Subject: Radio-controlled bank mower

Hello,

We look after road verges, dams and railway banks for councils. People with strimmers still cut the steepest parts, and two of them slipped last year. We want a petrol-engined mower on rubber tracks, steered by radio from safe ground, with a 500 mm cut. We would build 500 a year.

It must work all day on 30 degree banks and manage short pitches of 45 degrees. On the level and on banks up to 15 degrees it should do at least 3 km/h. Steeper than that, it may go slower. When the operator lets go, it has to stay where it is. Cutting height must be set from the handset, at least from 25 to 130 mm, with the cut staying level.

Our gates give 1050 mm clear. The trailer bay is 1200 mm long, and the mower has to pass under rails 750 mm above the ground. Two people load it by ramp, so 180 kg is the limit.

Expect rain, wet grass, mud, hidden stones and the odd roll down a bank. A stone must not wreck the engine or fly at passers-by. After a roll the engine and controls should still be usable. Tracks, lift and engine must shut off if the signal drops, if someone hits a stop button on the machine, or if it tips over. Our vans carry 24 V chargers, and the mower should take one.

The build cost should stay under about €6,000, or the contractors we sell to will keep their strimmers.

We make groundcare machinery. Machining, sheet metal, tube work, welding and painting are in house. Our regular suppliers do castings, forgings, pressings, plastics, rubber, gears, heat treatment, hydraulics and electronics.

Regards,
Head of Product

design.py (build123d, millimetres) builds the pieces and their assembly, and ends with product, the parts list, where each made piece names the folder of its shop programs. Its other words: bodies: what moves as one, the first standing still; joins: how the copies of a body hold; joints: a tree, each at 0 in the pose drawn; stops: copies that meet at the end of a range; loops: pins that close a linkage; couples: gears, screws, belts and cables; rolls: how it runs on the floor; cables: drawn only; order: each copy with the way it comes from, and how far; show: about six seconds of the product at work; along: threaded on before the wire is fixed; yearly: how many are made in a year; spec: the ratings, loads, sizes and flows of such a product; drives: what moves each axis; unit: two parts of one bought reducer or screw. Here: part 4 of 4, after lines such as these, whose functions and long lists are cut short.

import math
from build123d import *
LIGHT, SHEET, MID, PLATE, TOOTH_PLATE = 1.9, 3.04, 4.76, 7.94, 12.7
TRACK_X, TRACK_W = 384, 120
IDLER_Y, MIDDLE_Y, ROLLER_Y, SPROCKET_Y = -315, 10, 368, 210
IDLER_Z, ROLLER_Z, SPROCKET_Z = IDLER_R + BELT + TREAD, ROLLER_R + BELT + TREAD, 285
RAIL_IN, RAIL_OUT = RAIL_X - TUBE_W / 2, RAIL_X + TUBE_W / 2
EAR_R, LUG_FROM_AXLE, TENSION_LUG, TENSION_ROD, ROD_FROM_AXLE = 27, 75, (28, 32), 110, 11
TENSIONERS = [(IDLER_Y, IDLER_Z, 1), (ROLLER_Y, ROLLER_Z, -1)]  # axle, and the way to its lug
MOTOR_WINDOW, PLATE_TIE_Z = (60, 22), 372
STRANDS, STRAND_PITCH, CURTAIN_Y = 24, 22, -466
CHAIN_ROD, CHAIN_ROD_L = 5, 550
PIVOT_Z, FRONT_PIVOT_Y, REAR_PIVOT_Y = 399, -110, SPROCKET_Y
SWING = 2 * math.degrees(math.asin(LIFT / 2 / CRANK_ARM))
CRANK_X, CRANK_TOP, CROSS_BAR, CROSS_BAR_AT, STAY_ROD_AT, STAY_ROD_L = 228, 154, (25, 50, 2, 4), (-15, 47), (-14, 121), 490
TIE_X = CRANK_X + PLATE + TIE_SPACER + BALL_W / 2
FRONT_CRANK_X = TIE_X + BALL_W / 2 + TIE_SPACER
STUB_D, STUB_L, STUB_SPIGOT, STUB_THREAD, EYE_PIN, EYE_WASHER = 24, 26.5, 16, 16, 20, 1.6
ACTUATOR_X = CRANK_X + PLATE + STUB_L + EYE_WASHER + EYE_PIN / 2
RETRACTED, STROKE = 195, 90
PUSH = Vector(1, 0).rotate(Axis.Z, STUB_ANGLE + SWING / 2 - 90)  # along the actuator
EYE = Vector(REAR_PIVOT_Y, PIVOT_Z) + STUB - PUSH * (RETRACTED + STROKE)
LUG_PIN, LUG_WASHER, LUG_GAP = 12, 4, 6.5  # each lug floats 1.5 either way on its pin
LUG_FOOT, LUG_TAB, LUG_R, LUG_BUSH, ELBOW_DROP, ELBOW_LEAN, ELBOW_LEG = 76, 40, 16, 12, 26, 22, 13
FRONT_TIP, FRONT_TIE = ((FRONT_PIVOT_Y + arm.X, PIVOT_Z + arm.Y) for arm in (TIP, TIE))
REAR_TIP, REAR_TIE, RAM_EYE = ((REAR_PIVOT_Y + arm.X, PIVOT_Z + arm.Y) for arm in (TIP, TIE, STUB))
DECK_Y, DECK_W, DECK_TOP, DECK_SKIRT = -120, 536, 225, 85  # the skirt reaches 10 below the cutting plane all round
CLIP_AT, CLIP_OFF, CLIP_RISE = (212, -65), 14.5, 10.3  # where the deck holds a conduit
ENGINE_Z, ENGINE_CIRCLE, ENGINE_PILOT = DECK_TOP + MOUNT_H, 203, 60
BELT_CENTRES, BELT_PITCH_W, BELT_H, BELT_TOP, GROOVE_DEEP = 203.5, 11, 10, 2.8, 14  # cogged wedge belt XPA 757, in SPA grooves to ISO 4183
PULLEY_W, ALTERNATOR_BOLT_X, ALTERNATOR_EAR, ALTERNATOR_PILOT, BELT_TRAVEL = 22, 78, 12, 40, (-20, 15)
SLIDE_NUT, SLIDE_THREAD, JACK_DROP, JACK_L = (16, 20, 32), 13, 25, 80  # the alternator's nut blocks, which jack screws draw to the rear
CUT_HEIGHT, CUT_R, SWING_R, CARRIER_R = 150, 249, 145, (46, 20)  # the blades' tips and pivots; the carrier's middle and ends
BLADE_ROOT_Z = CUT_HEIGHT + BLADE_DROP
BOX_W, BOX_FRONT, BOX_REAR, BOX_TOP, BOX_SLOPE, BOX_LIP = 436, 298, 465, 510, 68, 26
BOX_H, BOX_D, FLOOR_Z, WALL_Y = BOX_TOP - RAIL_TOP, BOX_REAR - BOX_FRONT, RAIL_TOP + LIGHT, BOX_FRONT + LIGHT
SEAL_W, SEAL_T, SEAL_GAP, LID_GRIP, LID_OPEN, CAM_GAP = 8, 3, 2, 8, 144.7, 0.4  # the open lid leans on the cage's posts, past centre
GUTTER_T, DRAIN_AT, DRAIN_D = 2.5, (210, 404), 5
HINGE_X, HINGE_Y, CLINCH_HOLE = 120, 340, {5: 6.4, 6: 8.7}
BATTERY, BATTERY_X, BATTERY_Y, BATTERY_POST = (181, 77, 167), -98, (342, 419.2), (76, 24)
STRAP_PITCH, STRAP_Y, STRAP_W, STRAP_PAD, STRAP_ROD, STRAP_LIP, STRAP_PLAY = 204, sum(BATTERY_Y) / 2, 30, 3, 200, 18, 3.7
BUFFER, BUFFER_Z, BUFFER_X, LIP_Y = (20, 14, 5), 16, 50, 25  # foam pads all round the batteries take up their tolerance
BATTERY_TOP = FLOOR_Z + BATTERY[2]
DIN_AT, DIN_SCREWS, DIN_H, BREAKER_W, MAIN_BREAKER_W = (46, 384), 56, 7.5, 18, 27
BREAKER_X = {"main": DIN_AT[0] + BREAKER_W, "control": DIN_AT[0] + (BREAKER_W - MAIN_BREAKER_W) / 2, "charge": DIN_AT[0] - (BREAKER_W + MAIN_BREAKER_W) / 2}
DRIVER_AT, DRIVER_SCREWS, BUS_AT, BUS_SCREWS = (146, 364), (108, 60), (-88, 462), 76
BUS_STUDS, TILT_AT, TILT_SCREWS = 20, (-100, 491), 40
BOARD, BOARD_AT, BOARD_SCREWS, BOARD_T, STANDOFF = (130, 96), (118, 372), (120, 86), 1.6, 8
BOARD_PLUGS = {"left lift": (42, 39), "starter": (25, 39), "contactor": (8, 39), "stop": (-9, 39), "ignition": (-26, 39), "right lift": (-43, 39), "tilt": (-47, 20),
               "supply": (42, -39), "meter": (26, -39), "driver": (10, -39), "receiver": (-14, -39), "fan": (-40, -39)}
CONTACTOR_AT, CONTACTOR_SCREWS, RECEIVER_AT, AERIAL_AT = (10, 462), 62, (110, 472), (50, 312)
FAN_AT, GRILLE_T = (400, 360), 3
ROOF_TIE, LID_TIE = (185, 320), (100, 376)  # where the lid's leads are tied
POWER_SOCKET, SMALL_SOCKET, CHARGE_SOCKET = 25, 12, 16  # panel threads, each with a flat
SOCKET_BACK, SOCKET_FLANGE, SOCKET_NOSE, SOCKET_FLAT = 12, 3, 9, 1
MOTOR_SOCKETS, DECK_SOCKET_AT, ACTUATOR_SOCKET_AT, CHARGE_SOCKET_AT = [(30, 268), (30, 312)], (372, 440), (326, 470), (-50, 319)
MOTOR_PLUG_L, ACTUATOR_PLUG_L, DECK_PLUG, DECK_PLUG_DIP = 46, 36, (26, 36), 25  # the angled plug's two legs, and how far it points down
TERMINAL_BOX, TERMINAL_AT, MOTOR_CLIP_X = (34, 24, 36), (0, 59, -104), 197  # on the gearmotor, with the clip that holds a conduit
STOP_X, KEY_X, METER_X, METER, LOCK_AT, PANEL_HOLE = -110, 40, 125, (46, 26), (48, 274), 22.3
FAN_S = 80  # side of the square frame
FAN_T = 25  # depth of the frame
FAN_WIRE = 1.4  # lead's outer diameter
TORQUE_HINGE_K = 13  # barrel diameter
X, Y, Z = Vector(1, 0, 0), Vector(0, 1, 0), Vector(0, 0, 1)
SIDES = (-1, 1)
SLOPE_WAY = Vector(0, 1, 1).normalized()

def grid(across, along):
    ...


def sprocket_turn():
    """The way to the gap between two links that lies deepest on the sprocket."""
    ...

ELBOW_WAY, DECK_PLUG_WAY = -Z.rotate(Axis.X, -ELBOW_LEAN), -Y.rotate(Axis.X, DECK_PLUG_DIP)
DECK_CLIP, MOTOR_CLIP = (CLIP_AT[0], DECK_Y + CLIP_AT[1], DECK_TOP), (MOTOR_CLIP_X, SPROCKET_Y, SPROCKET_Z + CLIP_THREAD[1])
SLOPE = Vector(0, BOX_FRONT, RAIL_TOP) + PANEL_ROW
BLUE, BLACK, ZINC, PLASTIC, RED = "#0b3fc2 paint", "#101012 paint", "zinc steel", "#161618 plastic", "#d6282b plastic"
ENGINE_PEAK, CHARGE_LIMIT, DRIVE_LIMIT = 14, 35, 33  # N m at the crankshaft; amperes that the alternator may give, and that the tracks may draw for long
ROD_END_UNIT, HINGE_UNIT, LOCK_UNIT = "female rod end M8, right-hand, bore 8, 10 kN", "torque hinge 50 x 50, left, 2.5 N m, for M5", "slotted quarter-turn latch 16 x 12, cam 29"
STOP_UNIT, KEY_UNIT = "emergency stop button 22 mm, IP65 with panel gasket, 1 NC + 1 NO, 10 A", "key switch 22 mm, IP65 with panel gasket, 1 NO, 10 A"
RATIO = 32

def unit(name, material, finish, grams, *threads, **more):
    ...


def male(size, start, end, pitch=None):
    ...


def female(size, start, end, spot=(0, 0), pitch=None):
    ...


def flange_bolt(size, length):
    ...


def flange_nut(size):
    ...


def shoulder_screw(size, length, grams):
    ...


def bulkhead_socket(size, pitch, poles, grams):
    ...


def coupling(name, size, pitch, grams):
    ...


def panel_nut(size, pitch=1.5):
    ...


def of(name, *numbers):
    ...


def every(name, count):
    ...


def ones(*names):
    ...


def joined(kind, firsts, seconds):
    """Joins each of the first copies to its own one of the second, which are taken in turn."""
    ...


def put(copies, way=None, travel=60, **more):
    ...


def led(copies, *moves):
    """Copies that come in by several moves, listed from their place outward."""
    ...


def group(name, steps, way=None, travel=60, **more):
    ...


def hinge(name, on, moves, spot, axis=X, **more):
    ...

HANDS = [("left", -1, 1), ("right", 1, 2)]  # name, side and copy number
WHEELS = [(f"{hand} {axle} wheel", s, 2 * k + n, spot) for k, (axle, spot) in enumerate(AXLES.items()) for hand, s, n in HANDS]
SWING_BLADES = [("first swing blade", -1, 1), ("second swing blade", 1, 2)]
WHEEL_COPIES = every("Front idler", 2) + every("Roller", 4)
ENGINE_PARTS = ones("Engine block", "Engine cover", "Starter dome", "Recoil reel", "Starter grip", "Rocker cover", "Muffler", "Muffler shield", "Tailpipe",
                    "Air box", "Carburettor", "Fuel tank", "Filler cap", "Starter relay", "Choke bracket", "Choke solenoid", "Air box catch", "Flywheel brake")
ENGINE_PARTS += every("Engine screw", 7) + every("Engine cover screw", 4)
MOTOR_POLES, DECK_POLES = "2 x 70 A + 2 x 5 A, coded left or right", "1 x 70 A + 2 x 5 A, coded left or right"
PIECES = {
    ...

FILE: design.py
    "Lid seal": unit(f"self-adhesive EPDM foam tape {SEAL_W} x {SEAL_T}", "foam", "black rubber", 1),
    "Battery buffer": unit("self-adhesive EPDM foam pad {} x {} x {}".format(*BUFFER), "foam", "black rubber", 0.2),
    "Hinge seal": unit(f"self-adhesive EPDM rubber lip strip {2 * SEAL_W} x {GUTTER_T}", "rubber", "black rubber", 22),
    "Stop button": unit(STOP_UNIT, "PA6", RED, 28, male(22, 0, -13, 1.5)),
    "Key switch": unit(KEY_UNIT, "zinc", "chrome", 45, male(22, 0, -13, 1.5)),
    "Stop button contacts": unit(STOP_UNIT, "PA6", PLASTIC, 25),
    "Key switch contacts": unit(KEY_UNIT, "PA6", PLASTIC, 25),
    "Voltmeter": unit("panel voltmeter 8 to 30 V, cut-out 46 x 26", "ABS", PLASTIC, 18),
    "Hinge fixed leaf": unit(HINGE_UNIT, "zinc", BLACK, 60.1),
    "Hinge lid leaf": unit(HINGE_UNIT, "zinc", BLACK, 49.2),
    "Hinge pin": unit(HINGE_UNIT, "stainless steel", "steel", 10.9),
    "Lock barrel": unit(LOCK_UNIT, "zinc", "chrome", 10, male(16, 0, -12, 1)),
    "Lock plug": unit(LOCK_UNIT, "zinc", "chrome", 9),
    "Lock cam": unit(LOCK_UNIT, "steel", ZINC, 9),
    "Lock nut": unit("panel nut M16 x 1, steel", "steel", ZINC, 2, female(16, 0, 2.5, pitch=1)),
    "Motor socket": bulkhead_socket(POWER_SOCKET, 1.5, MOTOR_POLES, 35), "Motor plug": coupling(f"keyed circular plug {MOTOR_POLES}", POWER_SOCKET, 1.5, 55),
    "Deck socket": bulkhead_socket(POWER_SOCKET, 1.5, DECK_POLES, 28), "Deck plug": coupling(f"keyed angled plug for conduit 16, {DECK_POLES}", POWER_SOCKET, 1.5, 55),
    "Actuator socket": bulkhead_socket(SMALL_SOCKET, 1, "2 x 4 A", 6), "Actuator plug": coupling("keyed circular plug 2 x 4 A", SMALL_SOCKET, 1, 12),
    "Charge socket": bulkhead_socket(CHARGE_SOCKET, 1, "2 x 10 A", 10), "Charge cap": coupling("sealing cap", CHARGE_SOCKET, 1, 3),
    "Power socket nut": panel_nut(POWER_SOCKET), "Actuator socket nut": panel_nut(SMALL_SOCKET, 1), "Charge socket nut": panel_nut(CHARGE_SOCKET, 1),
    "Switch nut": panel_nut(22), "Aerial nut": panel_nut(10, 1),

    **{name: flange_bolt(*size) for name, size in {
        "Motor bolt": (8, 20), "Sprocket bolt": (10, 25), "Guard bolt": (8, 20), "Lift shaft bolt": (10, 25), "Blade pivot bolt": (10, 30), "Mount bolt": (8, 16),
        "Engine bolt": (8, 16), "Blade bolt": (10, 65), "Blade drive bolt": (8, 20), "Alternator bolt": (8, 25), "Pulley bolt": (6, 16), "Beam bolt": (10, 40),
        "Seat bolt": (8, 100), "Foot bolt": (8, 65), "Post bolt": (8, 45), "Box bolt": (6, 40), "Cover bolt": (6, 12), "Pivot bolt": (10, 55)}.items()},
    **{name: flange_nut(size) for name, size in {"Guard nut": 8, "Blade pivot nut": 10, "Mount nut": 8, "Clamp nut": 10, "Cage nut": 8, "Pivot nut": 10}.items()},
    **{name: {"bought": size} for name, size in {
        "Axle screw": "ISO7380 M10x25",  # set with thread locker
        "Tension rod": f"ROD M10x{TENSION_ROD}", "Tension nut": "ISO4032 M10", "Tension lock nut": "ISO4032 M10",
        "Stay nut": "ISO4032 M6", "Pin nut": "ISO4035 M8", "Tie nut": "ISO4035 M8", "Tie screw": "ISO4762 M8x30",
        "Clamp bolt": "ISO4017 M10x45", "Jack screw": f"ISO4017 M6x{JACK_L}", "Strap rod": f"ROD M6x{STRAP_ROD}",
        "Strap nut": "ISO7040 M6", "Standoff": "STANDOFF M3x8", "Clinch nut": "CLINCH M5", "Box nut": "CLINCH M6", "Cover nut": "CLINCH M6",
        "Hinge screw": "ISO10642 M5x10", "Grille screw": "ISO7045 M4x16", "Clip screw": "ISO4762 M5x12", "Clip nut": "ISO7040 M5",
        "Board screw": "ISO7045 M3x6", "Box screw": "ISO7045 M4x12", "Box screw nut": "ISO10511 M4"}.items()},
    "Seat nut": {**flange_nut(8), "finish": "blackened steel"},
    "Chain rod": {"bought": f"ROD M5x{CHAIN_ROD_L}", "finish": "blackened steel"},
    "Chain rod nut": {"bought": "ISO7040 M5", "finish": "blackened steel"},
    "Stay rod": {"bought": f"ROD M6x{STAY_ROD_L}", "finish": "blackened steel"},
    "Lug pin": shoulder_screw(10, LUG_PIN, 21.7), "Eye pin": shoulder_screw(10, EYE_PIN, 26.6),
    "Carrier bolt": unit("square head collar bolt M6 x 12, DIN 478, with locking patch", "steel", ZINC, 7, male(6, -1, -12)),
    "Eye washer": unit("hardened washer ISO7089 M8, 300 HV", "steel", ZINC, 1.8),  # under the narrow shoulder of an eye pin
    "Lug washer": unit("heavy washer DIN7349 M8, 21 x 4, 300 HV", "steel", ZINC, 9),  # keeps the pin's tip 5 clear of the tie rod
    "Shaft shim": unit("large washer ISO7093 M10, 30 x 2.5", "steel", ZINC, 12),  # made up with shims DIN 988 where the frame needs it
    "Pulley washer": unit("large washer ISO7093 M6, 18 x 1.6", "steel", ZINC, 2.8),
    "Sprocket key": unit("parallel key DIN6885 A 8 x 7 x 32, steel C45", "steel C45", "steel", 13),
    "Crankshaft key": unit("parallel key DIN6885 A 8 x 7 x 50, steel C45", "steel C45", "steel", 21),
    "Alternator key": unit("parallel key DIN6885 A 5 x 5 x 16, steel C45", "steel C45", "steel", 3),
}

BODIES = {
    "frame": [],
    **{name: [WHEEL_COPIES[n - 1], f"Circlip-{n}", *of("Bearing outer ring", 2 * n - 1, 2 * n)] for name, s, n, spot in WHEELS},
    **{f"{hand} sprocket": [f"{name}-{n}" for name in ("Sprocket", "Sprocket hub", "Sprocket key", "Reducer output", "End washer", "Sprocket bolt")] for hand, s, n in HANDS},
    **{f"{hand} rotor": of("Motor rotor", n) for hand, s, n in HANDS},
    "rear cranks": [*every("Rear crank", 2), *every("Rear hub", 2), *every("Shaft bush", 4), *every("Crank stub", 2), *ones("Cross bar", "Stay rod"), *every("Stay nut", 4),
                    *[c for name in ("Lug pin", "Lug washer", "Pin nut", "Rod end ball", "Tie spacer", "Tie screw", "Eye pin", "Eye washer") for c in of(name, 3, 4)]],
    **{f"{hand} front crank": [f"{name}-{n}" for name in ("Front crank", "Front hub", "Lug pin", "Lug washer", "Pin nut", "Rod end ball", "Tie spacer", "Tie screw")]
       + of("Pivot bush", 2 * n - 1, 2 * n) for hand, s, n in HANDS},
    **{f"{hand} tie rod": of("Tie rod", n) + of("Rod end", n, n + 2) + of("Tie nut", n, n + 2) for hand, s, n in HANDS},
    **{f"{hand} actuator": of("Actuator case", n) for hand, s, n in HANDS},
    **{f"{hand} ram": of("Actuator rod", n) for hand, s, n in HANDS},
    "deck": [*ones("Deck", "Belt cover", "Engine mount", "Alternator case", "V-belt"), *ENGINE_PARTS, *every("Cover bolt", 6), *every("Cover nut", 6),
             *[c for name in ("Skid", "Deck lug", "Lug bush", "Mount bolt", "Mount nut", "Engine bolt") for c in every(name, 4)],
             *[c for name in ("Conduit elbow", "Conduit holder", "Conduit clip", "Clip screw", "Clip nut", "Alternator bolt", "Slide nut", "Jack screw") for c in every(name, 2)]],
    "blade": [*ones("Crankshaft", "Crankshaft key", "Engine pulley", "Blade boss", "Blade carrier", "Blade washer", "Blade bolt"),
              *[c for name in ("Blade drive bolt", "Blade bush", "Blade pivot bolt", "Blade pivot nut") for c in every(name, 2)]],
    **{name: of("Blade", n) for name, s, n in SWING_BLADES},
    "alternator": ones("Alternator rotor", "Alternator key", "Alternator pulley", "Pulley washer", "Pulley bolt"),
    "lid": [*ones("Lid", "Stop button", "Key switch", "Stop button contacts", "Key switch contacts", "Voltmeter", "Lock barrel", "Lock nut"), *every("Hinge lid leaf", 2), *every("Switch nut", 2),
            *every("Lid seal", 2), *every("Hinge screw", 4), *every("Clinch nut", 4), "Tie mount-2"],
    "latch": ones("Lock plug", "Lock cam"),
}

RAILS, CARRIERS, REAR_CRANKS = every("Side rail", 2), every("Track carrier", 2), every("Rear crank", 2)
CAGE_RAILS, BREAKERS = ones("Left cage rail", "Right cage rail"), ones("Breaker", "Control breaker", "Charge breaker")
JOINS = [  # every weld is a MIG fillet
    *[[member, rail, "weld"] for member in ones("Front member", "Post member", "Rear member", "Beam bar") for rail in RAILS],
    ["Beam bar-1", "Front member-1", "weld"],
    *[join for name in ("Motor plate", "Lift bracket", "Curtain hanger") for join in joined("weld", every(name, 2), RAILS)],
    *joined("weld", every("Outrigger", 4), RAILS), *joined("weld", every("Outrigger", 4), CARRIERS),
    *joined("weld", every("Tension lug", 8), of("Track carrier", 1, 1, 2, 2)),
    *joined("weld", every("Sprocket", 2), every("Sprocket hub", 2)),
    *[join for name in ("Rear hub", "Crank stub") for join in joined("weld", every(name, 2), REAR_CRANKS)], *joined("weld", REAR_CRANKS, ones("Cross bar")),
    *joined("weld", every("Front hub", 2), every("Front crank", 2)), *joined("weld", every("Box side", 2), ones("Box")),
    *joined("weld", every("Deck lug", 4) + every("Skid", 4), ones("Deck")), *joined("weld", every("Clamp pad", 2), ones("Front beam")),
    *joined("weld", every("Hoop foot", 2) + CAGE_RAILS, ones("Main hoop")), *joined("weld", every("Hoop foot", 2) + every("Plate arm", 2), ones("Low hoop")),
    *joined("weld", CAGE_RAILS, every("Post foot", 2)), *joined("weld", CAGE_RAILS, ones("Cage brace")), *joined("weld", every("Plate arm", 2), ones("Front plate")),
    *joined("press", every("Bearing outer ring", 12), [wheel for wheel in WHEEL_COPIES for _ in SIDES]), *joined("snap", every("Circlip", 6), WHEEL_COPIES),
    *joined("press", every("Bearing inner ring", 12), [sleeve for sleeve in every("Wheel sleeve", 6) for _ in SIDES]),
    *joined("press", every("Shaft bush", 4), of("Rear hub", 1, 1, 2, 2)), *joined("press", every("Pivot bush", 4), of("Front hub", 1, 1, 2, 2)),
    *joined("press", every("Lug bush", 4), every("Deck lug", 4)), *joined("press", every("Standoff", 4), ones("Box")),
    *joined("press", every("Rail plug", 2), RAILS), *joined("press", every("Beam plug", 2), ones("Front beam")),  # the plugs' ribs are left off
    *joined("linked", of("Chain", *range(2, STRANDS)), ones("Chain rod")),
    *joined("rests", of("Chain", 1, STRANDS), ones("Chain rod")),
    *joined("press", of("Clinch nut", 5, 6, 7, 8) + every("Box nut", 4), ones("Box")), *joined("press", every("Clinch nut", 4), ones("Lid")),
    *joined("press", every("Cover nut", 6), ones("Deck")), ["Finger guard-1", "Fan frame-1", "press"], *joined("glue", every("Tie mount", 4), ones("Box", "Lid") + every("Motor plate", 2)),
    *joined("snap", BREAKERS, ones("Breaker rail")), ["Voltmeter-1", "Lid-1", "snap"],
    ["Receiver-1", "Box-1", "glue"],  # by foam tape, which is left off
    *joined("glue", every("Battery buffer", 8), ones("Box") * 4 + every("Battery", 2) * 2),
    ["Battery pad-1", "Battery strap-1", "glue"], ["Hinge seal-1", "Box-1", "glue"], *joined("glue", every("Lid seal", 2), ones("Lid")),
]

JOINTS = [
    *[hinge(f"{hand} sprocket", "frame", f"{hand} sprocket", (s * TRACK_X, SPROCKET_Y, SPROCKET_Z)) for hand, s, n in HANDS],
    *[hinge(f"{hand} rotor", "frame", f"{hand} rotor", (s * (RAIL_OUT - 130), SPROCKET_Y, SPROCKET_Z)) for hand, s, n in HANDS],
    *[hinge(name, "frame", name, (s * TRACK_X, *spot)) for name, s, n, spot in WHEELS],
    hinge("lift", "frame", "rear cranks", (0, REAR_PIVOT_Y, PIVOT_Z), range=[0, SWING]),
    hinge("deck", "rear cranks", "deck", (0, *REAR_TIP), range=[-SWING, 0]),
    *[joint for hand, s, n in HANDS for joint in (
        hinge(f"{hand} front crank", "frame", f"{hand} front crank", (s * FRONT_CRANK_X, FRONT_PIVOT_Y, PIVOT_Z), range=[0, SWING]),
        hinge(f"{hand} tie rod", "rear cranks", f"{hand} tie rod", (s * TIE_X, *REAR_TIE), range=[-SWING, 0]),
        hinge(f"{hand} actuator", "frame", f"{hand} actuator", (s * ACTUATOR_X, EYE.X, EYE.Y), range=[0, 3]),
        {"name": f"{hand} ram", "type": "slide", "on": f"{hand} actuator", "moves": f"{hand} ram", "at": [s * ACTUATOR_X, *RAM_EYE], "axis": [0, PUSH.X, PUSH.Y], "range": [-STROKE, 0]})],
    hinge("blade", "deck", "blade", (0, DECK_Y, ENGINE_Z), -Z),
    *[hinge(name, "blade", name, (0, DECK_Y + s * SWING_R, BLADE_ROOT_Z), Z) for name, s, n in SWING_BLADES],
    hinge("alternator", "deck", "alternator", (0, DECK_Y + BELT_CENTRES, ENGINE_Z), -Z),
    hinge("lid", "frame", "lid", (0, HINGE_Y, BOX_TOP + TORQUE_HINGE_K / 2), range=[0, LID_OPEN], after={"latch": 90}, holds_by=ones("Hinge lid leaf", "Hinge pin")),
    hinge("latch", "lid", "latch", (LOCK_AT[0], BOX_REAR, LOCK_AT[1]), Y, range=[0, 90], holds_by=ones("Lock plug", "Lock barrel")),
]

ORDER = [
    # the welded frame
    put(of("Side rail")), put(ones("Front member", "Post member", "Rear member"), X), put(of("Side rail", 2), X), put(ones("Beam bar"), -Y),
    put(every("Outrigger", 4) + every("Curtain hanger", 2), -Z), put(every("Lift bracket", 2), Z),
    *[step for hand, s, n in HANDS for step in (
        put(of("Motor plate", n), X * s),
        *group(f"{hand} carrier", [put(of("Track carrier", n)), put(of("Tension lug", 2 * n - 1, 2 * n + 3), -X, 40), put(of("Tension lug", 2 * n, 2 * n + 4), X, 40)], -Z))],
    put(of("Tie mount", 3), X, 15), put(of("Tie mount", 4), -X, 15), put(every("Rail plug", 2), Y, 20), put(every("Member sleeve", 8) + every("Rail sleeve", 4), Z, 50),
    # wheels and tensioners
    *[step for name, s, n, spot in WHEELS for step in (
        *group(name, [put([WHEEL_COPIES[n - 1]]), put(of("Bearing outer ring", 2 * n - 1) + of("Bearing inner ring", 2 * n - 1), X * s, 80), put(of("Wheel sleeve", n), X * s, 90),
                      put(of("Bearing outer ring", 2 * n) + of("Bearing inner ring", 2 * n), X * s, 40), put(of("Circlip", n), X * s, 20)], -Z, 200),
        put(of("Axle", n), X * s, 130))],
    *[step for k in range(1, 9) for way in [Y * TENSIONERS[k > 4][2]] for step in group(f"tensioner {k}", [
        put(of("Tension cap", k)), put(of("Tension rod", k), way, 20), put(of("Tension nut", k), way, 55), put(of("Tension lock nut", k), way, 45)], X * SIDES[1 - k % 2], 25)],
    *[step for t, k in ((-1, 1), (1, 2)) for step in (put(of("Axle cap", k, k + 2), X * t, 25), put(of("Axle screw", *range(k, 13, 2)), X * t, 35))],
    # drives
    *[step for hand, s, n in HANDS for step in (
        put([f"{name}-{n}" for name in ("Reducer case", "Reducer seal", "Reducer output", "Motor stator", "Motor rotor", "Motor brake")] + of("Reducer bearing", 2 * n - 1, 2 * n), X * -s, 100),
        put(of("Conduit clip", n + 2), Z, 20), put(of("Clip screw", n + 2), Z, 15), put(of("Motor bolt", *range(4 * n - 3, 4 * n + 1)), X * s, 25), put(of("Sprocket key", n), sprocket_turn(), 10),
        *group(f"{hand} sprocket", [put(of("Sprocket hub", n)), put(of("Sprocket", n), X * s, 30)], X * s),
        put(of("End washer", n), X * s, 10), put(of("Sprocket bolt", n), X * s, 30))],
    # rear cranks
    *group("rear cranks", [
        put(ones("Cross bar")),
        *[step for hand, s, n in HANDS for step in (put(of("Rear crank", n), X * s), put(of("Rear hub", n) + of("Crank stub", n), X * s, 20))],
        *[step for hand, s, n in HANDS for step in (put(of("Shaft bush", 2 * n - 1), X * s, 20), put(of("Shaft bush", 2 * n), X * -s, 20))],
        put(ones("Lift shaft"), X, 620),
        *group("stay", [put(ones("Stay rod")), *[put(of("Stay nut", 2 * n - k), X * s, 30) for hand, s, n in HANDS for k in (1, 0)]], Z, 50)], Z, 100),
    put(every("Shaft shim", 2), Z, 50),
    *[step for hand, s, n in HANDS for step in (
        put(of("Lift shaft bolt", n), X * s, 30), put(of("Track", n), in_place="wound"),  # levered on whole with the tensioners slack
        put(of("Sprocket guard", n), X * s), put(of("Guard bolt", 2 * n - 1, 2 * n), X * s, 25), put(of("Guard nut", 2 * n - 1, 2 * n), X * -s, 14),
        *group(f"{hand} front crank", [put(of("Front crank", n)), put(of("Front hub", n), X * s, 20), put(of("Pivot bush", 2 * n - 1), X * s, 15), put(of("Pivot bush", 2 * n), X * -s, 15)], X * -s),
        put(of("Pivot sleeve", n), X * -s, 40), put(of("Pivot bolt", n), X * -s, 60), put(of("Pivot nut", n), X * s, 14))],
    # deck and engine
    *group("deck", [
        put(ones("Deck")), put(every("Deck lug", 4), Z), put(every("Skid", 4), -Z), put(every("Cover nut", 6), Z, 10),
        put(every("Conduit clip", 2), Z, 20), put(every("Clip screw", 2), Z, 15), put(every("Clip nut", 2), -Z, 12),
        *[step for hand, s, n in HANDS for step in (put(of("Lug bush", n, n + 2), X * s, 12), put(of("Conduit elbow", n) + of("Conduit holder", n), X * -s, 10))]], -Z, 500),
    *[step for hand, s, n in HANDS for step in (put(of("Lug washer", n, n + 2), Z, 40), put(of("Lug pin", n, n + 2), X * -s, 30))],
    *[step for hand, s, n in HANDS for step in (
        put(of("Actuator case", n) + of("Actuator rod", n), Z, 150), led(of("Eye washer", n), Y * -20, Z * 100), put(of("Eye washer", n + 2), Z, 100),
        led(of("Eye pin", n), X * -35 * s, Z * 300), put(of("Eye pin", n + 2), X * s, 35),
        *group(f"{hand} tie rod", [put(of("Tie rod", n)), *[step for k, way in ((n, -Y), (n + 2, Y)) for step in (
            put(of("Tie nut", k), way, 20), put(of("Rod end", k) + of("Rod end ball", k), way, 15))]], path=[[0, -50, 0], [0, 0, 200]]),
        led(of("Tie spacer", n), Z * 100), led(of("Tie spacer", n + 2), Y * 30, Z * 150), put(of("Tie screw", n), X * -s, 35), put(of("Tie screw", n + 2), X * s, 35),
        put(of("Pin nut", n), X * s, 8), put(of("Pin nut", n + 2), X * -s, 8))],
    *group("power unit", [
        put(ones("Engine mount")), put(ones("Alternator case", "Alternator rotor"), Z, 40), put(every("Slide nut", 2), -Z), put(every("Alternator bolt", 2), Z, 30),
        put(every("Jack screw", 2), Y, JACK_L), put(ENGINE_PARTS + ones("Crankshaft"), Z, 90),
        put(every("Engine bolt", 4), -Z, 20), put(ones("Crankshaft key", "Alternator key"), X, 10),
        put(ones("Engine pulley", "Alternator pulley"), -Z, 70), put(ones("Pulley washer"), -Z, 10), put(ones("Pulley bolt"), -Z, 20),
        put(ones("V-belt"), in_place="wound")], Z, 400),  # laid on whole with the alternator slid in
    put(every("Mount bolt", 4), Z, 25), put(every("Mount nut", 4), -Z, 20), put(ones("Belt cover"), -Z, 100), put(every("Cover bolt", 6), -Z, 15),
    # electrical box
    *group("box", [
        put(ones("Box")), put(of("Box side"), -X, 20), put(of("Box side", 2), X, 20),
        put(every("Standoff", 4), -Y, 10), put(of("Clinch nut", 5, 6, 7, 8), -Z, 10), led(every("Box nut", 4), Z * 40, Y * 200), put(ones("Tie mount"), -Z, 10), put(ones("Hinge seal"), Y, 20),
        led(ones("Motor driver", "Breaker rail"), Z * 40, Y * 200), put(every("Box screw", 4), -Z, 15), led(every("Box screw nut", 4), Z * 50, Y * 200),
        put(of("Box screw", 5, 6), Z, 20), put(of("Box screw nut", 5, 6), -Z, 15),
        put(ones("Contactor", "Bus block", "Tilt switch", "Receiver"), Y), put(of("Box screw", *range(7, 13)), -Y, 15), put(of("Box screw nut", *range(7, 13)), Y, 200),
        put(ones("Fan frame", "Fan rotor", "Fan leads"), -X, 30), put(ones("Finger guard"), -X, 15),
        *[step for hand, s, n in HANDS for step in (
            put(of("Grille", n), X * s, 15), put(of("Grille screw", *range(4 * n - 3, 4 * n + 1)), X * s, 20),
            *[led(of("Box screw nut", 4 * n + 9 + k), X * -s * (10 if s > 0 else 13), Z * 12 * s * v, X * -25 * s, Y * 200) for k, (u, v) in enumerate(grid(2, 2))],
            put(of("Deck socket", n) + of("Actuator socket", n), X * s, 15), put(of("Power socket nut", n) + of("Actuator socket nut", n), X * -s, 12))],
        put(every("Motor socket", 2), -Y, 15), led(of("Power socket nut", 3, 4), Y * 40, Z * 20, Y * 200),
        put(ones("Aerial", "Charge socket"), Z, 15), put(ones("Aerial nut", "Charge socket nut"), -Z, 12), put(ones("Charge cap"), Z, 12),
        put(every("Strap rod", 2), Z, 20), put(of("Strap nut", 1, 2), Z, 200), put(of("Strap nut", 3, 4), -Z, 15)], Z, 300),
    put(every("Box bolt", 4), -Z, 45),
    put(every("Motor plug", 2), -Y, 15), *[put(of("Deck plug", n) + of("Actuator plug", n), X * s, 15) for hand, s, n in HANDS],
    put(ones("Control board"), Y, 20), put(every("Board screw", 4), Y, 10), *[put([breaker], Z, 120) for breaker in BREAKERS],
    put(of("Battery buffer", 1, 2), Y, 20), put(of("Battery buffer", 3, 4), Z, 30),
    *[step for n in (1, 2) for step in group(f"battery {n}", [put(of("Battery", n)), put(of("Battery buffer", 4 + n), -X, 15), put(of("Battery buffer", 6 + n), X, 15)], path=[[0, 0, 30], [0, 200, 0]])],
    *group("strap", [put(ones("Battery strap")), put(ones("Battery pad"), -Z, 30)], path=[[0, 0, 22], [0, 200, 0]]), put(of("Strap nut", 5, 6), Z, 120),
    *group("lid", [
        put(ones("Lid")), put(every("Clinch nut", 4), -Z, 10), put(every("Lid seal", 2), -SLOPE_WAY, 20), put(of("Tie mount", 2), -Z, 15),
        put(every("Hinge lid leaf", 2) + every("Hinge fixed leaf", 2) + every("Hinge pin", 2), Z, 20), put(every("Hinge screw", 4), Z, 15),
        put(ones("Stop button", "Key switch"), SLOPE_WAY, 15), put(every("Switch nut", 2), -SLOPE_WAY, 15), put(ones("Stop button contacts", "Key switch contacts"), -SLOPE_WAY, 15),
        put(ones("Voltmeter"), SLOPE_WAY, 25), put(ones("Lock barrel", "Lock plug"), Y, 20), put(ones("Lock nut"), -Y, 15), put(ones("Lock cam"), -Y, 15)], Z, 100),
    put(of("Hinge screw", 5, 6, 7, 8), Z, 15),
    # cage, curtain and beam
    put(every("Cage seat", 2), Z),
    *group("cage", [
        put(ones("Main hoop")), put(every("Hoop foot", 2), -Z, 20), put(ones("Low hoop"), Z), put(every("Plate arm", 2), Y), put(ones("Front plate"), -Y),
        put(CAGE_RAILS, Y), put(ones("Cage brace"), -Z, 320), put(every("Post foot", 2), -Z, 20), put(every("Arm sleeve", 2), Z, 30)], Z, 450),
    put(every("Seat bolt", 2), -Z, 100), led(every("Seat nut", 2), Z * 60, Y * -100), put(every("Foot bolt", 2), Z, 70),
    led(every("Post bolt", 4), Z * 160, Y * -25, Z * 300), put(every("Cage nut", 6), -Z, 18),
    *group("curtain", [put(ones("Chain carrier")), put(every("Chain", STRANDS), -Z, 20), put(ones("Chain rod"), X, CHAIN_ROD_L),
                       put(of("Chain rod nut", 1), -X, 15), put(of("Chain rod nut", 2), X, 15)], -Y),
    put(every("Carrier bolt", 2), -Y, 15),
    *group("beam", [put(ones("Front beam")), put(every("Clamp pad", 2), -Z), put(every("Beam sleeve", 4), Y), put(of("Beam plug", 1), -X, 20), put(of("Beam plug", 2), X, 20),
                    put(every("Clamp nut", 2), -Z, 20), put(every("Clamp bolt", 2), -Z, 50)], -Y),
    put(every("Beam bolt", 4), -Y, 45),
    # the cutter goes on last, by its centre bolt
    *group("cutter", [
        put(ones("Blade carrier")), put(ones("Blade boss"), Z, 20), put(every("Blade drive bolt", 2), -Z, 25), put(every("Blade", 2), -Z, 20),
        put(every("Blade bush", 2), -Z, 10), put(every("Blade pivot bolt", 2), -Z, 35), put(every("Blade pivot nut", 2), Z, 20)], -Z, 120),
    put(ones("Blade washer"), -Z, 20), put(ones("Blade bolt"), -Z, 75),
]


def via(x, y, z, way=None, on="frame"):
    return on, Vector(x, y, z), way


def on_deck(x, y, z, way=None):
    return via(x, y, z, way, "deck")


def cable(d, finish, *stops):
    """A cable through its stops; one without a heading takes that from its neighbours."""
    spots = [spot for _, spot, _ in stops]
    ways = [Vector(way) if way else (spot - before).normalized() + (after - spot).normalized()
            for (_, spot, way), before, after in zip(stops, spots[:1] + spots, spots[1:] + spots[-1:])]
    return {"d": d, "finish": finish, "through": [[on, list(spot), list(way.normalized())] for (on, spot, _), way in zip(stops, ways)]}


def plug_of(name):
    """A lead's way out of its plug on the control board."""
    u, v = BOARD_PLUGS[name]
    return [via(BOARD_AT[0] - u, BOX_FRONT + STANDOFF + BOARD_T + rise, BOARD_AT[1] + v, Y) for rise in (0, 16)]


def side_socket(side, spot, aside=0):
    """A lead's way into the back of a socket in a side wall."""
    return via(side * (BOX_W / 2 - SOCKET_BACK), spot[0] + aside, spot[1], X * side)


def motor_socket(side, aside=0, rise=0):
    x, z = MOTOR_SOCKETS[side > 0]
    return via(x + aside, BOX_FRONT + SOCKET_BACK, z + rise, Y)


def motor_cable(side, *stops):
    """From a gearmotor's terminal box to its plug."""
    x, z = MOTOR_SOCKETS[side > 0]
    gland = via(side * (RAIL_OUT + TERMINAL_AT[2] - TERMINAL_BOX[2] / 2 - 8), SPROCKET_Y, SPROCKET_Z + TERMINAL_AT[1], X * -side)
    return cable(16, SHEATH, gland, *stops, via(x, BOX_FRONT - SOCKET_FLANGE - MOTOR_PLUG_L, z, Y))


def actuator_cable(side):
    """From its plug, through the tie on the motor plate, to the actuator's motor."""
    return cable(5, SHEATH, via(side * (BOX_W / 2 + SOCKET_FLANGE + ACTUATOR_PLUG_L), *ACTUATOR_SOCKET_AT, X * side), via(side * 294, 296, 432), via(side * 297, 256, 380),
                 via(side * (RAIL_OUT - 9), SPROCKET_Y, PLATE_TIE_Z, -Y), via(side * 292, 128, 408),
                 via(side * ACTUATOR_X, ACTUATOR_END.X, ACTUATOR_END.Y, (0, -PUSH.X, -PUSH.Y), "left actuator" if side < 0 else "right actuator"))


def into_elbow(side):
    mouth = Vector(side * (FRONT_CRANK_X - LUG_GAP - PLATE - ELBOW_LEG), FRONT_TIP[0], FRONT_TIP[1] - ELBOW_DROP) + ELBOW_WAY * 24
    return on_deck(*mouth, -ELBOW_WAY)


def stud(column, row, way):
    """The end of a lead on a stud of the driver, from above or from the side."""
    spot = Vector(DRIVER_AT[0] + 38 * column, DRIVER_AT[1] + 24 * row, FLOOR_Z + 39)
    return via(*(spot - Vector(way).normalized().cross(Z).cross(-Z) * 5), way)


def breaker_end(name, end, way):
    """A breaker's line (1) or load (-1) terminal."""
    return via(BREAKER_X[name], DIN_AT[1] + 32 * end, FLOOR_Z + DIN_H + 42, way)


def past_hinge(aside):
    """A lead's way from the roof's tie to the lid's, with slack to open the lid."""
    low = BOX_TOP - LIGHT - 9
    return [via(196, 350, 462), via(200, 324, 490), via(ROOF_TIE[0], ROOF_TIE[1] + aside, low, -X), via(150, 350 + aside, 466), via(LID_TIE[0], LID_TIE[1] + aside, low, -X, "lid")]


def terminal(x, depth):
    return via(*(SLOPE + X * x - SLOPE_WAY * depth + SLOPE_WAY.cross(X) * -19), SLOPE_WAY.cross(X), "lid")


def to_clip(side):
    """A conduit's way from its plug to the deck's clip. The span from the motor's clip to the lug's holder keeps its length through the lift."""
    mouth = Vector(side * (BOX_W / 2 + SOCKET_FLANGE + DECK_PLUG[0]), *DECK_SOCKET_AT) + DECK_PLUG_WAY * DECK_PLUG[1]
    clips = [(side * x, y, z + CLIP_RISE, -Y) for x, y, z in (MOTOR_CLIP, DECK_CLIP)]
    return [via(*mouth, DECK_PLUG_WAY), via(*clips[0]), on_deck(side * (CRANK_X - LUG_GAP - PLATE - ELBOW_LEG), REAR_TIP[0], REAR_TIP[1] - ELBOW_DROP, -Y),
            on_deck(side * 206, -55, 337, (0, -1, -1.5)), on_deck(*clips[1])]


def post(side, y, way):
    return via(BATTERY_X + side * BATTERY_POST[0], y, BATTERY_TOP + 4, way)


def bus_stud(place, way):
    """The end of a lead on the tip of a stud of the minus bar."""
    return via(BUS_AT[0] + BUS_STUDS * place, WALL_Y + 38, BUS_AT[1], way)


def contactor_stud(side, way):
    return via(CONTACTOR_AT[0] + 13 * side, WALL_Y + 54, CONTACTOR_AT[1] - 5, way)


LIVE, RETURN, SHEATH = "red rubber", "black rubber", "#141416 rubber"
FRONT_POSTS, REAR_POSTS = BATTERY_Y[0] - BATTERY_POST[1], BATTERY_Y[1] + BATTERY_POST[1]
ACTUATOR_END = EYE + PUSH * 102 + PUSH.rotate(Axis.Z, -90) * 38

# Rails
#   24 V battery: two 12 V 20 Ah blocks in series. The alternator's regulator holds it to 28 V 35 A, which leaves the cutter its power; the batteries add the peaks.
#   24 V drive, 120 A peak: 125 A main breaker and 200 A contactor to the motor driver, and back by the 250 A minus bar, on 25 mm2 leads.
#   24 V deck: 63 A charge breaker to starter and alternator, on 10 mm2 cores; plus goes through the left conduit, and minus comes back through the right.
#   24 V control: 10 A control breaker, fed ahead of the main one, and key switch to the control board and its 7.5 A fuse, on 1.5 mm2 leads.
#     The charge socket lies behind that breaker; it takes a mains charger, or a 24 V pack that wakes the board for a recoil start.
#   5 V 0.5 A: made on the board behind tilt switch and stop button, for its controller and the receiver.
# Loads and inputs
#   Track motors, 31 A rated and 60 A peak, and their brakes, 0.6 A: one bridge and one brake output of the driver each, by a plugged 2 x 10 + 2 x 0.75 mm2 cable.
#     The driver ramps to full speed in 3 s, so that a start on a 45 degree slope doesn't lift the front.
#     After 30 s over 33 A from the rail it slows both tracks alike, at full torque, so that a long climb doesn't drain the batteries.
#   Lift actuators, 1.5 A each: the board's pair of reversing relays, by a plugged two-core cable each.
#   Starter relay with the choke solenoid, 2 A: the board's starter relay, through the left conduit.
#   Ignition, and the solenoid that holds the flywheel brake off, 0.5 A: whenever the board's relay drops, it grounds the one and cuts off the other, through the right conduit.
#   Stop button and tilt switch: in series they feed contactor coil, relays and controller, so either cuts tracks, lift and engine, and the brakes fall in.
#     When both are shut again the controller starts afresh, with every relay off.
#   Receiver: four channels to the board, the fourth for start and remote stop; when the link is lost it sends stop, and the controller drops every relay.
#     The driver takes two pulse lines from the board; if those fail it stops, and the board's watchdog resets the controller, which drops the relays too.
#   Fan, 0.1 A, and voltmeter: 24 V through a 0.5 A fuse. There are no encoders.
# A cable of several cores ends on one of its terminals, and leads inside a conduit are left off
CABLES = [
    # battery, main breaker, contactor, driver and minus bar
    cable(9, LIVE, post(-1, FRONT_POSTS, (0, 1, 0.7)), via(-174, STRAP_Y, 420), post(-1, REAR_POSTS, (0, 1, -0.7))),
    cable(9, LIVE, post(1, REAR_POSTS, (1, 0, 0.5)), via(28, 440, 402), via(62, 422, 335), breaker_end("main", 1, -Z)),
    cable(9, LIVE, breaker_end("main", -1, Z), via(42, 356, 372), contactor_stud(-1, (-0.3, 0, 1))),
    cable(9, LIVE, contactor_stud(1, (0.3, 0.1, -1)), via(72, 364, 372), stud(-1, 0, -Z)),
    cable(9, RETURN, post(1, FRONT_POSTS, (-1, 0.6, 0.7)), bus_stud(1, (-0.3, 0, 1))),
    cable(9, RETURN, bus_stud(0, (0.2, 1, -0.3)), via(-40, 386, 434), via(60, 396, 406), via(160, 372, 338), stud(1, 0, -Z)),
    # track motors: the cores from their sockets, and their cables
    cable(6, LIVE, motor_socket(-1, 5, -3), via(56, 331, 265, (1, 0.15, 0)), stud(-1, -1, (1, 0.15, 0))),
    cable(6, RETURN, motor_socket(-1, -4, 3), via(46, 335, 274, (1, 0.15, 0.15)), via(140, 338, 286), stud(1, -1, (1, 0, -0.5))),
    cable(3, SHEATH, motor_socket(-1, 4, 5), via(48, 323, 274, X), via(100, 326, 276), via(DRIVER_AT[0] - 24, DRIVER_AT[1] - 33, FLOOR_Z + 34, (1, 0, -1))),
    cable(6, LIVE, motor_socket(1, 5, -3), via(56, 334, 306, (1, 0.4, -0.2)), via(86, 360, 296), stud(-1, 1, (1, 0.6, -1.2))),
    cable(6, RETURN, motor_socket(1, -4, 3), via(48, 337, 315, (1, 0.25, 0)), via(128, 352, 308), stud(1, 1, (0.8, 0.8, -1.3))),
    cable(3, SHEATH, motor_socket(1, 4, 5), via(48, 323, 316, X), via(124, 342, 298), via(140, 376, 292), via(DRIVER_AT[0], DRIVER_AT[1] + 30, FLOOR_Z + 34, -Z)),
    motor_cable(-1, via(-112, 204, 345, (1, -0.25, -0.1)), via(-16, 190, 298, (1, 0.17, -0.55))),
    motor_cable(1, via(84, 191, 334, (-1, 0, -0.45))),
    # lift actuators
    cable(5, SHEATH, *plug_of("left lift"), via(56, 376, 422), via(-60, 366, 432), via(-150, 342, 456), side_socket(-1, ACTUATOR_SOCKET_AT)),
    cable(5, SHEATH, *plug_of("right lift"), via(166, 346, 440), via(178, 334, 464), side_socket(1, ACTUATOR_SOCKET_AT)),
    actuator_cable(-1), actuator_cable(1),
    # the deck's supply, and its leads in the box
    cable(6, LIVE, post(1, REAR_POSTS + 5, (1, 0.35, 0.3)), via(14, 454, 384), via(22, 424, 325), breaker_end("charge", 1, -Z)),
    cable(6, LIVE, breaker_end("charge", -1, Z), via(18, 352, 382), via(-24, 356, 418), via(-130, 366, 424), side_socket(-1, DECK_SOCKET_AT, 4)),
    cable(6, RETURN, bus_stud(-1, (0.1, 1, -0.3)), via(-76, 396, 426), via(40, 408, 416), via(140, 392, 428), side_socket(1, DECK_SOCKET_AT, 4)),
    cable(3, SHEATH, *plug_of("starter"), via(62, 342, 428), via(-40, 344, 432), via(-140, 356, 434), side_socket(-1, DECK_SOCKET_AT, -4)),
    cable(3, SHEATH, *plug_of("ignition"), via(160, 358, 424), side_socket(1, DECK_SOCKET_AT, -4)),
    # corrugated conduits to the deck, with the leads at their ends; the left one wears a heat sleeve beside the tailpipe, which is left off
    cable(16, SHEATH, *to_clip(-1), on_deck(-222, -280, 245), on_deck(-243, -323, 295), on_deck(-244, -306, 356), into_elbow(-1)),
    cable(16, SHEATH, *to_clip(1), on_deck(204, -278, 245), on_deck(222, -330, 286), on_deck(238, -329, 330), on_deck(239, -285, 377), into_elbow(1)),
    cable(6, SHEATH, on_deck(-229, FRONT_TIP[0], 449, (1, 0, 0.8)), on_deck(-208, -255, 459), on_deck(-187, -268, 464, (1, -0.4, 0.1))),
    cable(2, SHEATH, on_deck(-229, FRONT_TIP[0] + 5, 448, (1, 0, 0.8)), on_deck(-208, -249, 459), on_deck(-185, -263, 464, (1, -0.4, 0.1))),
    cable(5, SHEATH, on_deck(229, FRONT_TIP[0], 449, (-1, 0, 0.8)), on_deck(204, -248, 464, (-1, 0, 0.3))),
    cable(6, SHEATH, on_deck(-170, -266, 435, (0.5, 0.5, -1)), on_deck(-150, -220, 392), on_deck(-172, -100, 384), on_deck(-132, 50, 387),
          on_deck(-67, DECK_Y + BELT_CENTRES, ENGINE_Z + 102, X)),
    cable(6, RETURN, on_deck(201, -70, 315, (-1, -0.4, 0)), on_deck(150, -92, 318), on_deck(100, -104, ENGINE_Z + 16, (-1, 0, -0.7))),
    cable(6, RETURN, on_deck(60, -36, ENGINE_Z + 16, (0.2, 1, 1)), on_deck(66, 14, 322), on_deck(60, 72, ENGINE_Z + ALTERNATOR_EAR, (-0.2, 1, -0.8))),
    # the engine's plug lead, and its fuel hose from carburettor to tank
    cable(11, SHEATH, on_deck(-80, -354, 438, -Z), on_deck(-73, -362, 395), on_deck(-66, -354, 348, (0, 0.4, -1))),
    cable(14, SHEATH, on_deck(104, -313, 366, (0.3, 1, 0)), on_deck(152, -246, 354), on_deck(216, -220, 347), on_deck(228, -188, 366), on_deck(186, -137, 425), on_deck(155, -80, 438, Y)),
    # controls
    cable(3, LIVE, breaker_end("main", 1, (0.2, 1, 1)), via(53, 428, 294, -X), breaker_end("control", 1, (0.2, -1, -1))),
    cable(3, LIVE, breaker_end("control", -1, Z), via(46, 372, 330), via(110, 400, 372), via(176, 386, 414), *past_hinge(-3), via(52, 368, 484, None, "lid"), terminal(KEY_X - 5, 40)),

    cable(3, LIVE, via(CHARGE_SOCKET_AT[0] + 3, CHARGE_SOCKET_AT[1], BOX_TOP - SOCKET_BACK, -Z), via(-38, 332, 452), via(6, 342, 396), via(34, 346, 330), breaker_end("control", -1, -Z)),
    cable(3, RETURN, via(CHARGE_SOCKET_AT[0] - 3, CHARGE_SOCKET_AT[1], BOX_TOP - SOCKET_BACK, -Z), via(-54, 342, 478), bus_stud(1, (-1, -0.6, -0.8))),
    cable(3, LIVE, *plug_of("supply"), via(130, 356, 392), *past_hinge(0), via(62, 370, 485, None, "lid"), terminal(KEY_X + 5, 40)),
    cable(3, RETURN, *plug_of("supply"), via(62, 380, 380), via(-30, 372, 440), bus_stud(1, (-0.4, -1, 0.2))),
    cable(3, SHEATH, *plug_of("stop"), via(155, 358, 432), *past_hinge(3), via(-10, 364, 496, None, "lid"), via(-88, 364, 487, None, "lid"), terminal(STOP_X, 40)),
    cable(3, SHEATH, *plug_of("tilt"), via(150, 346, 412), via(80, 344, 476), via(-20, 356, 490), via(-80, 348, 491), via(TILT_AT[0], WALL_Y + 20, TILT_AT[1], -Y)),
    cable(3, SHEATH, *plug_of("contactor"), via(85, 340, 440), via(CONTACTOR_AT[0] + 23, 325, CONTACTOR_AT[1], -X)),
    cable(3, SHEATH, *plug_of("meter"), via(140, 360, 384), *past_hinge(1.5), via(82, 382, 484, None, "lid"), via(102, 392, 462, None, "lid"),
          via(*(SLOPE + X * METER_X - SLOPE_WAY * 20), SLOPE_WAY, "lid")),
    cable(3, SHEATH, *plug_of("driver"), via(132, 338, 318), via(DRIVER_AT[0] + 10, DRIVER_AT[1] - 34, FLOOR_Z + 34, -Z)),
    cable(4, SHEATH, *plug_of("receiver"), via(134, 346, 365), via(128, 344, 445), via(RECEIVER_AT[0] + 10, WALL_Y + 15, RECEIVER_AT[1], -Y)),
    cable(3, SHEATH, *plug_of("fan"), via(168, 338, 340), via(BOX_W / 2 - LIGHT - FAN_T + FAN_WIRE / 2, FAN_AT[0] - FAN_S / 2 - 12, FAN_AT[1], Y)),
    cable(2, SHEATH, via(RECEIVER_AT[0] - 24, WALL_Y + 8, RECEIVER_AT[1], -X), via(58, 310, 480), via(*AERIAL_AT, BOX_TOP - 10, Z)),
]

product = {
    "name": "Tracked radio-controlled slope mower",
    "yearly": 500,
    "pieces": PIECES,
    "bodies": BODIES,
    "joins": JOINS,
    "joints": JOINTS,
    "loops": [loop for hand, s, n in HANDS for loop in (
        {"between": ["deck", f"{hand} front crank"], "at": [s * FRONT_CRANK_X, *FRONT_TIP], "axis": list(X)},
        {"between": [f"{hand} tie rod", f"{hand} front crank"], "at": [s * TIE_X, *FRONT_TIE], "axis": list(X)},
        {"between": [f"{hand} ram", "rear cranks"], "at": [s * ACTUATOR_X, *RAM_EYE], "axis": list(X)})],
    "couples": [
        *[{"follows": f"{hand} rotor", "drive": f"{hand} sprocket", "ratio": RATIO, "between": of("Motor rotor", n) + of("Reducer output", n), "unit": True} for hand, s, n in HANDS],
        *[{"follows": name, "drive": f"{HANDS[s > 0][0]} sprocket", "between": [WHEEL_COPIES[n - 1], f"Sprocket-{1 + (s > 0)}"], "belt": f"Track-{1 + (s > 0)}"} for name, s, n, spot in WHEELS],
        {"follows": "alternator", "drive": "blade", "between": ones("Alternator pulley", "Engine pulley"), "belt": "V-belt-1"}],
    "drives": [
        *[{"joint": f"{hand} sprocket", "by": of("Reducer case", n) + of("Reducer output", n), "rated": 55, "peak": 110, "speed": 560, "brake": True} for hand, s, n in HANDS],
        *[{"joint": f"{hand} ram", "by": of("Actuator case", n) + of("Actuator rod", n), "rated": 1500, "peak": 1500, "speed": 6, "brake": True} for hand, s, n in HANDS],
        {"joint": "blade", "by": ones("Engine block", "Crankshaft"), "rated": 12, "peak": ENGINE_PEAK, "speed": 18000}],  # cutter and alternator share this torque
    "rolls": {"along": [0, -1, 0], "wheels": [[f"{hand} sprocket", f"Sprocket-{n}"] for hand, s, n in HANDS]},  # it rolls on the tracks, which the sprockets pull round
    "stops": [{"joint": "lid", "at": LID_OPEN, "between": ones("Lid", "Left cage rail")}],
    "cables": CABLES,
    "order": ORDER,
    "show": [{"move": {"blade": 720, "left ram": -STROKE}, "seconds": 2}, {"move": {"blade": 2160, "roll": 600}, "seconds": 2.5, "steady": True},
             {"move": {"blade": 2880, "left ram": 0}, "seconds": 1.5}],
    "spec": {"grams": 140000, "volts": 24,
             "crankshaft_watts": {"engine gives": 4000, "cutter takes": 2000, "alternator takes": 1700},  # at 3000 rpm, climbing in rough grass
             "loads": [{"joint": "left sprocket", "newton_metres": 110}, {"joint": "blade", "newton_metres": ENGINE_PEAK}]},
}
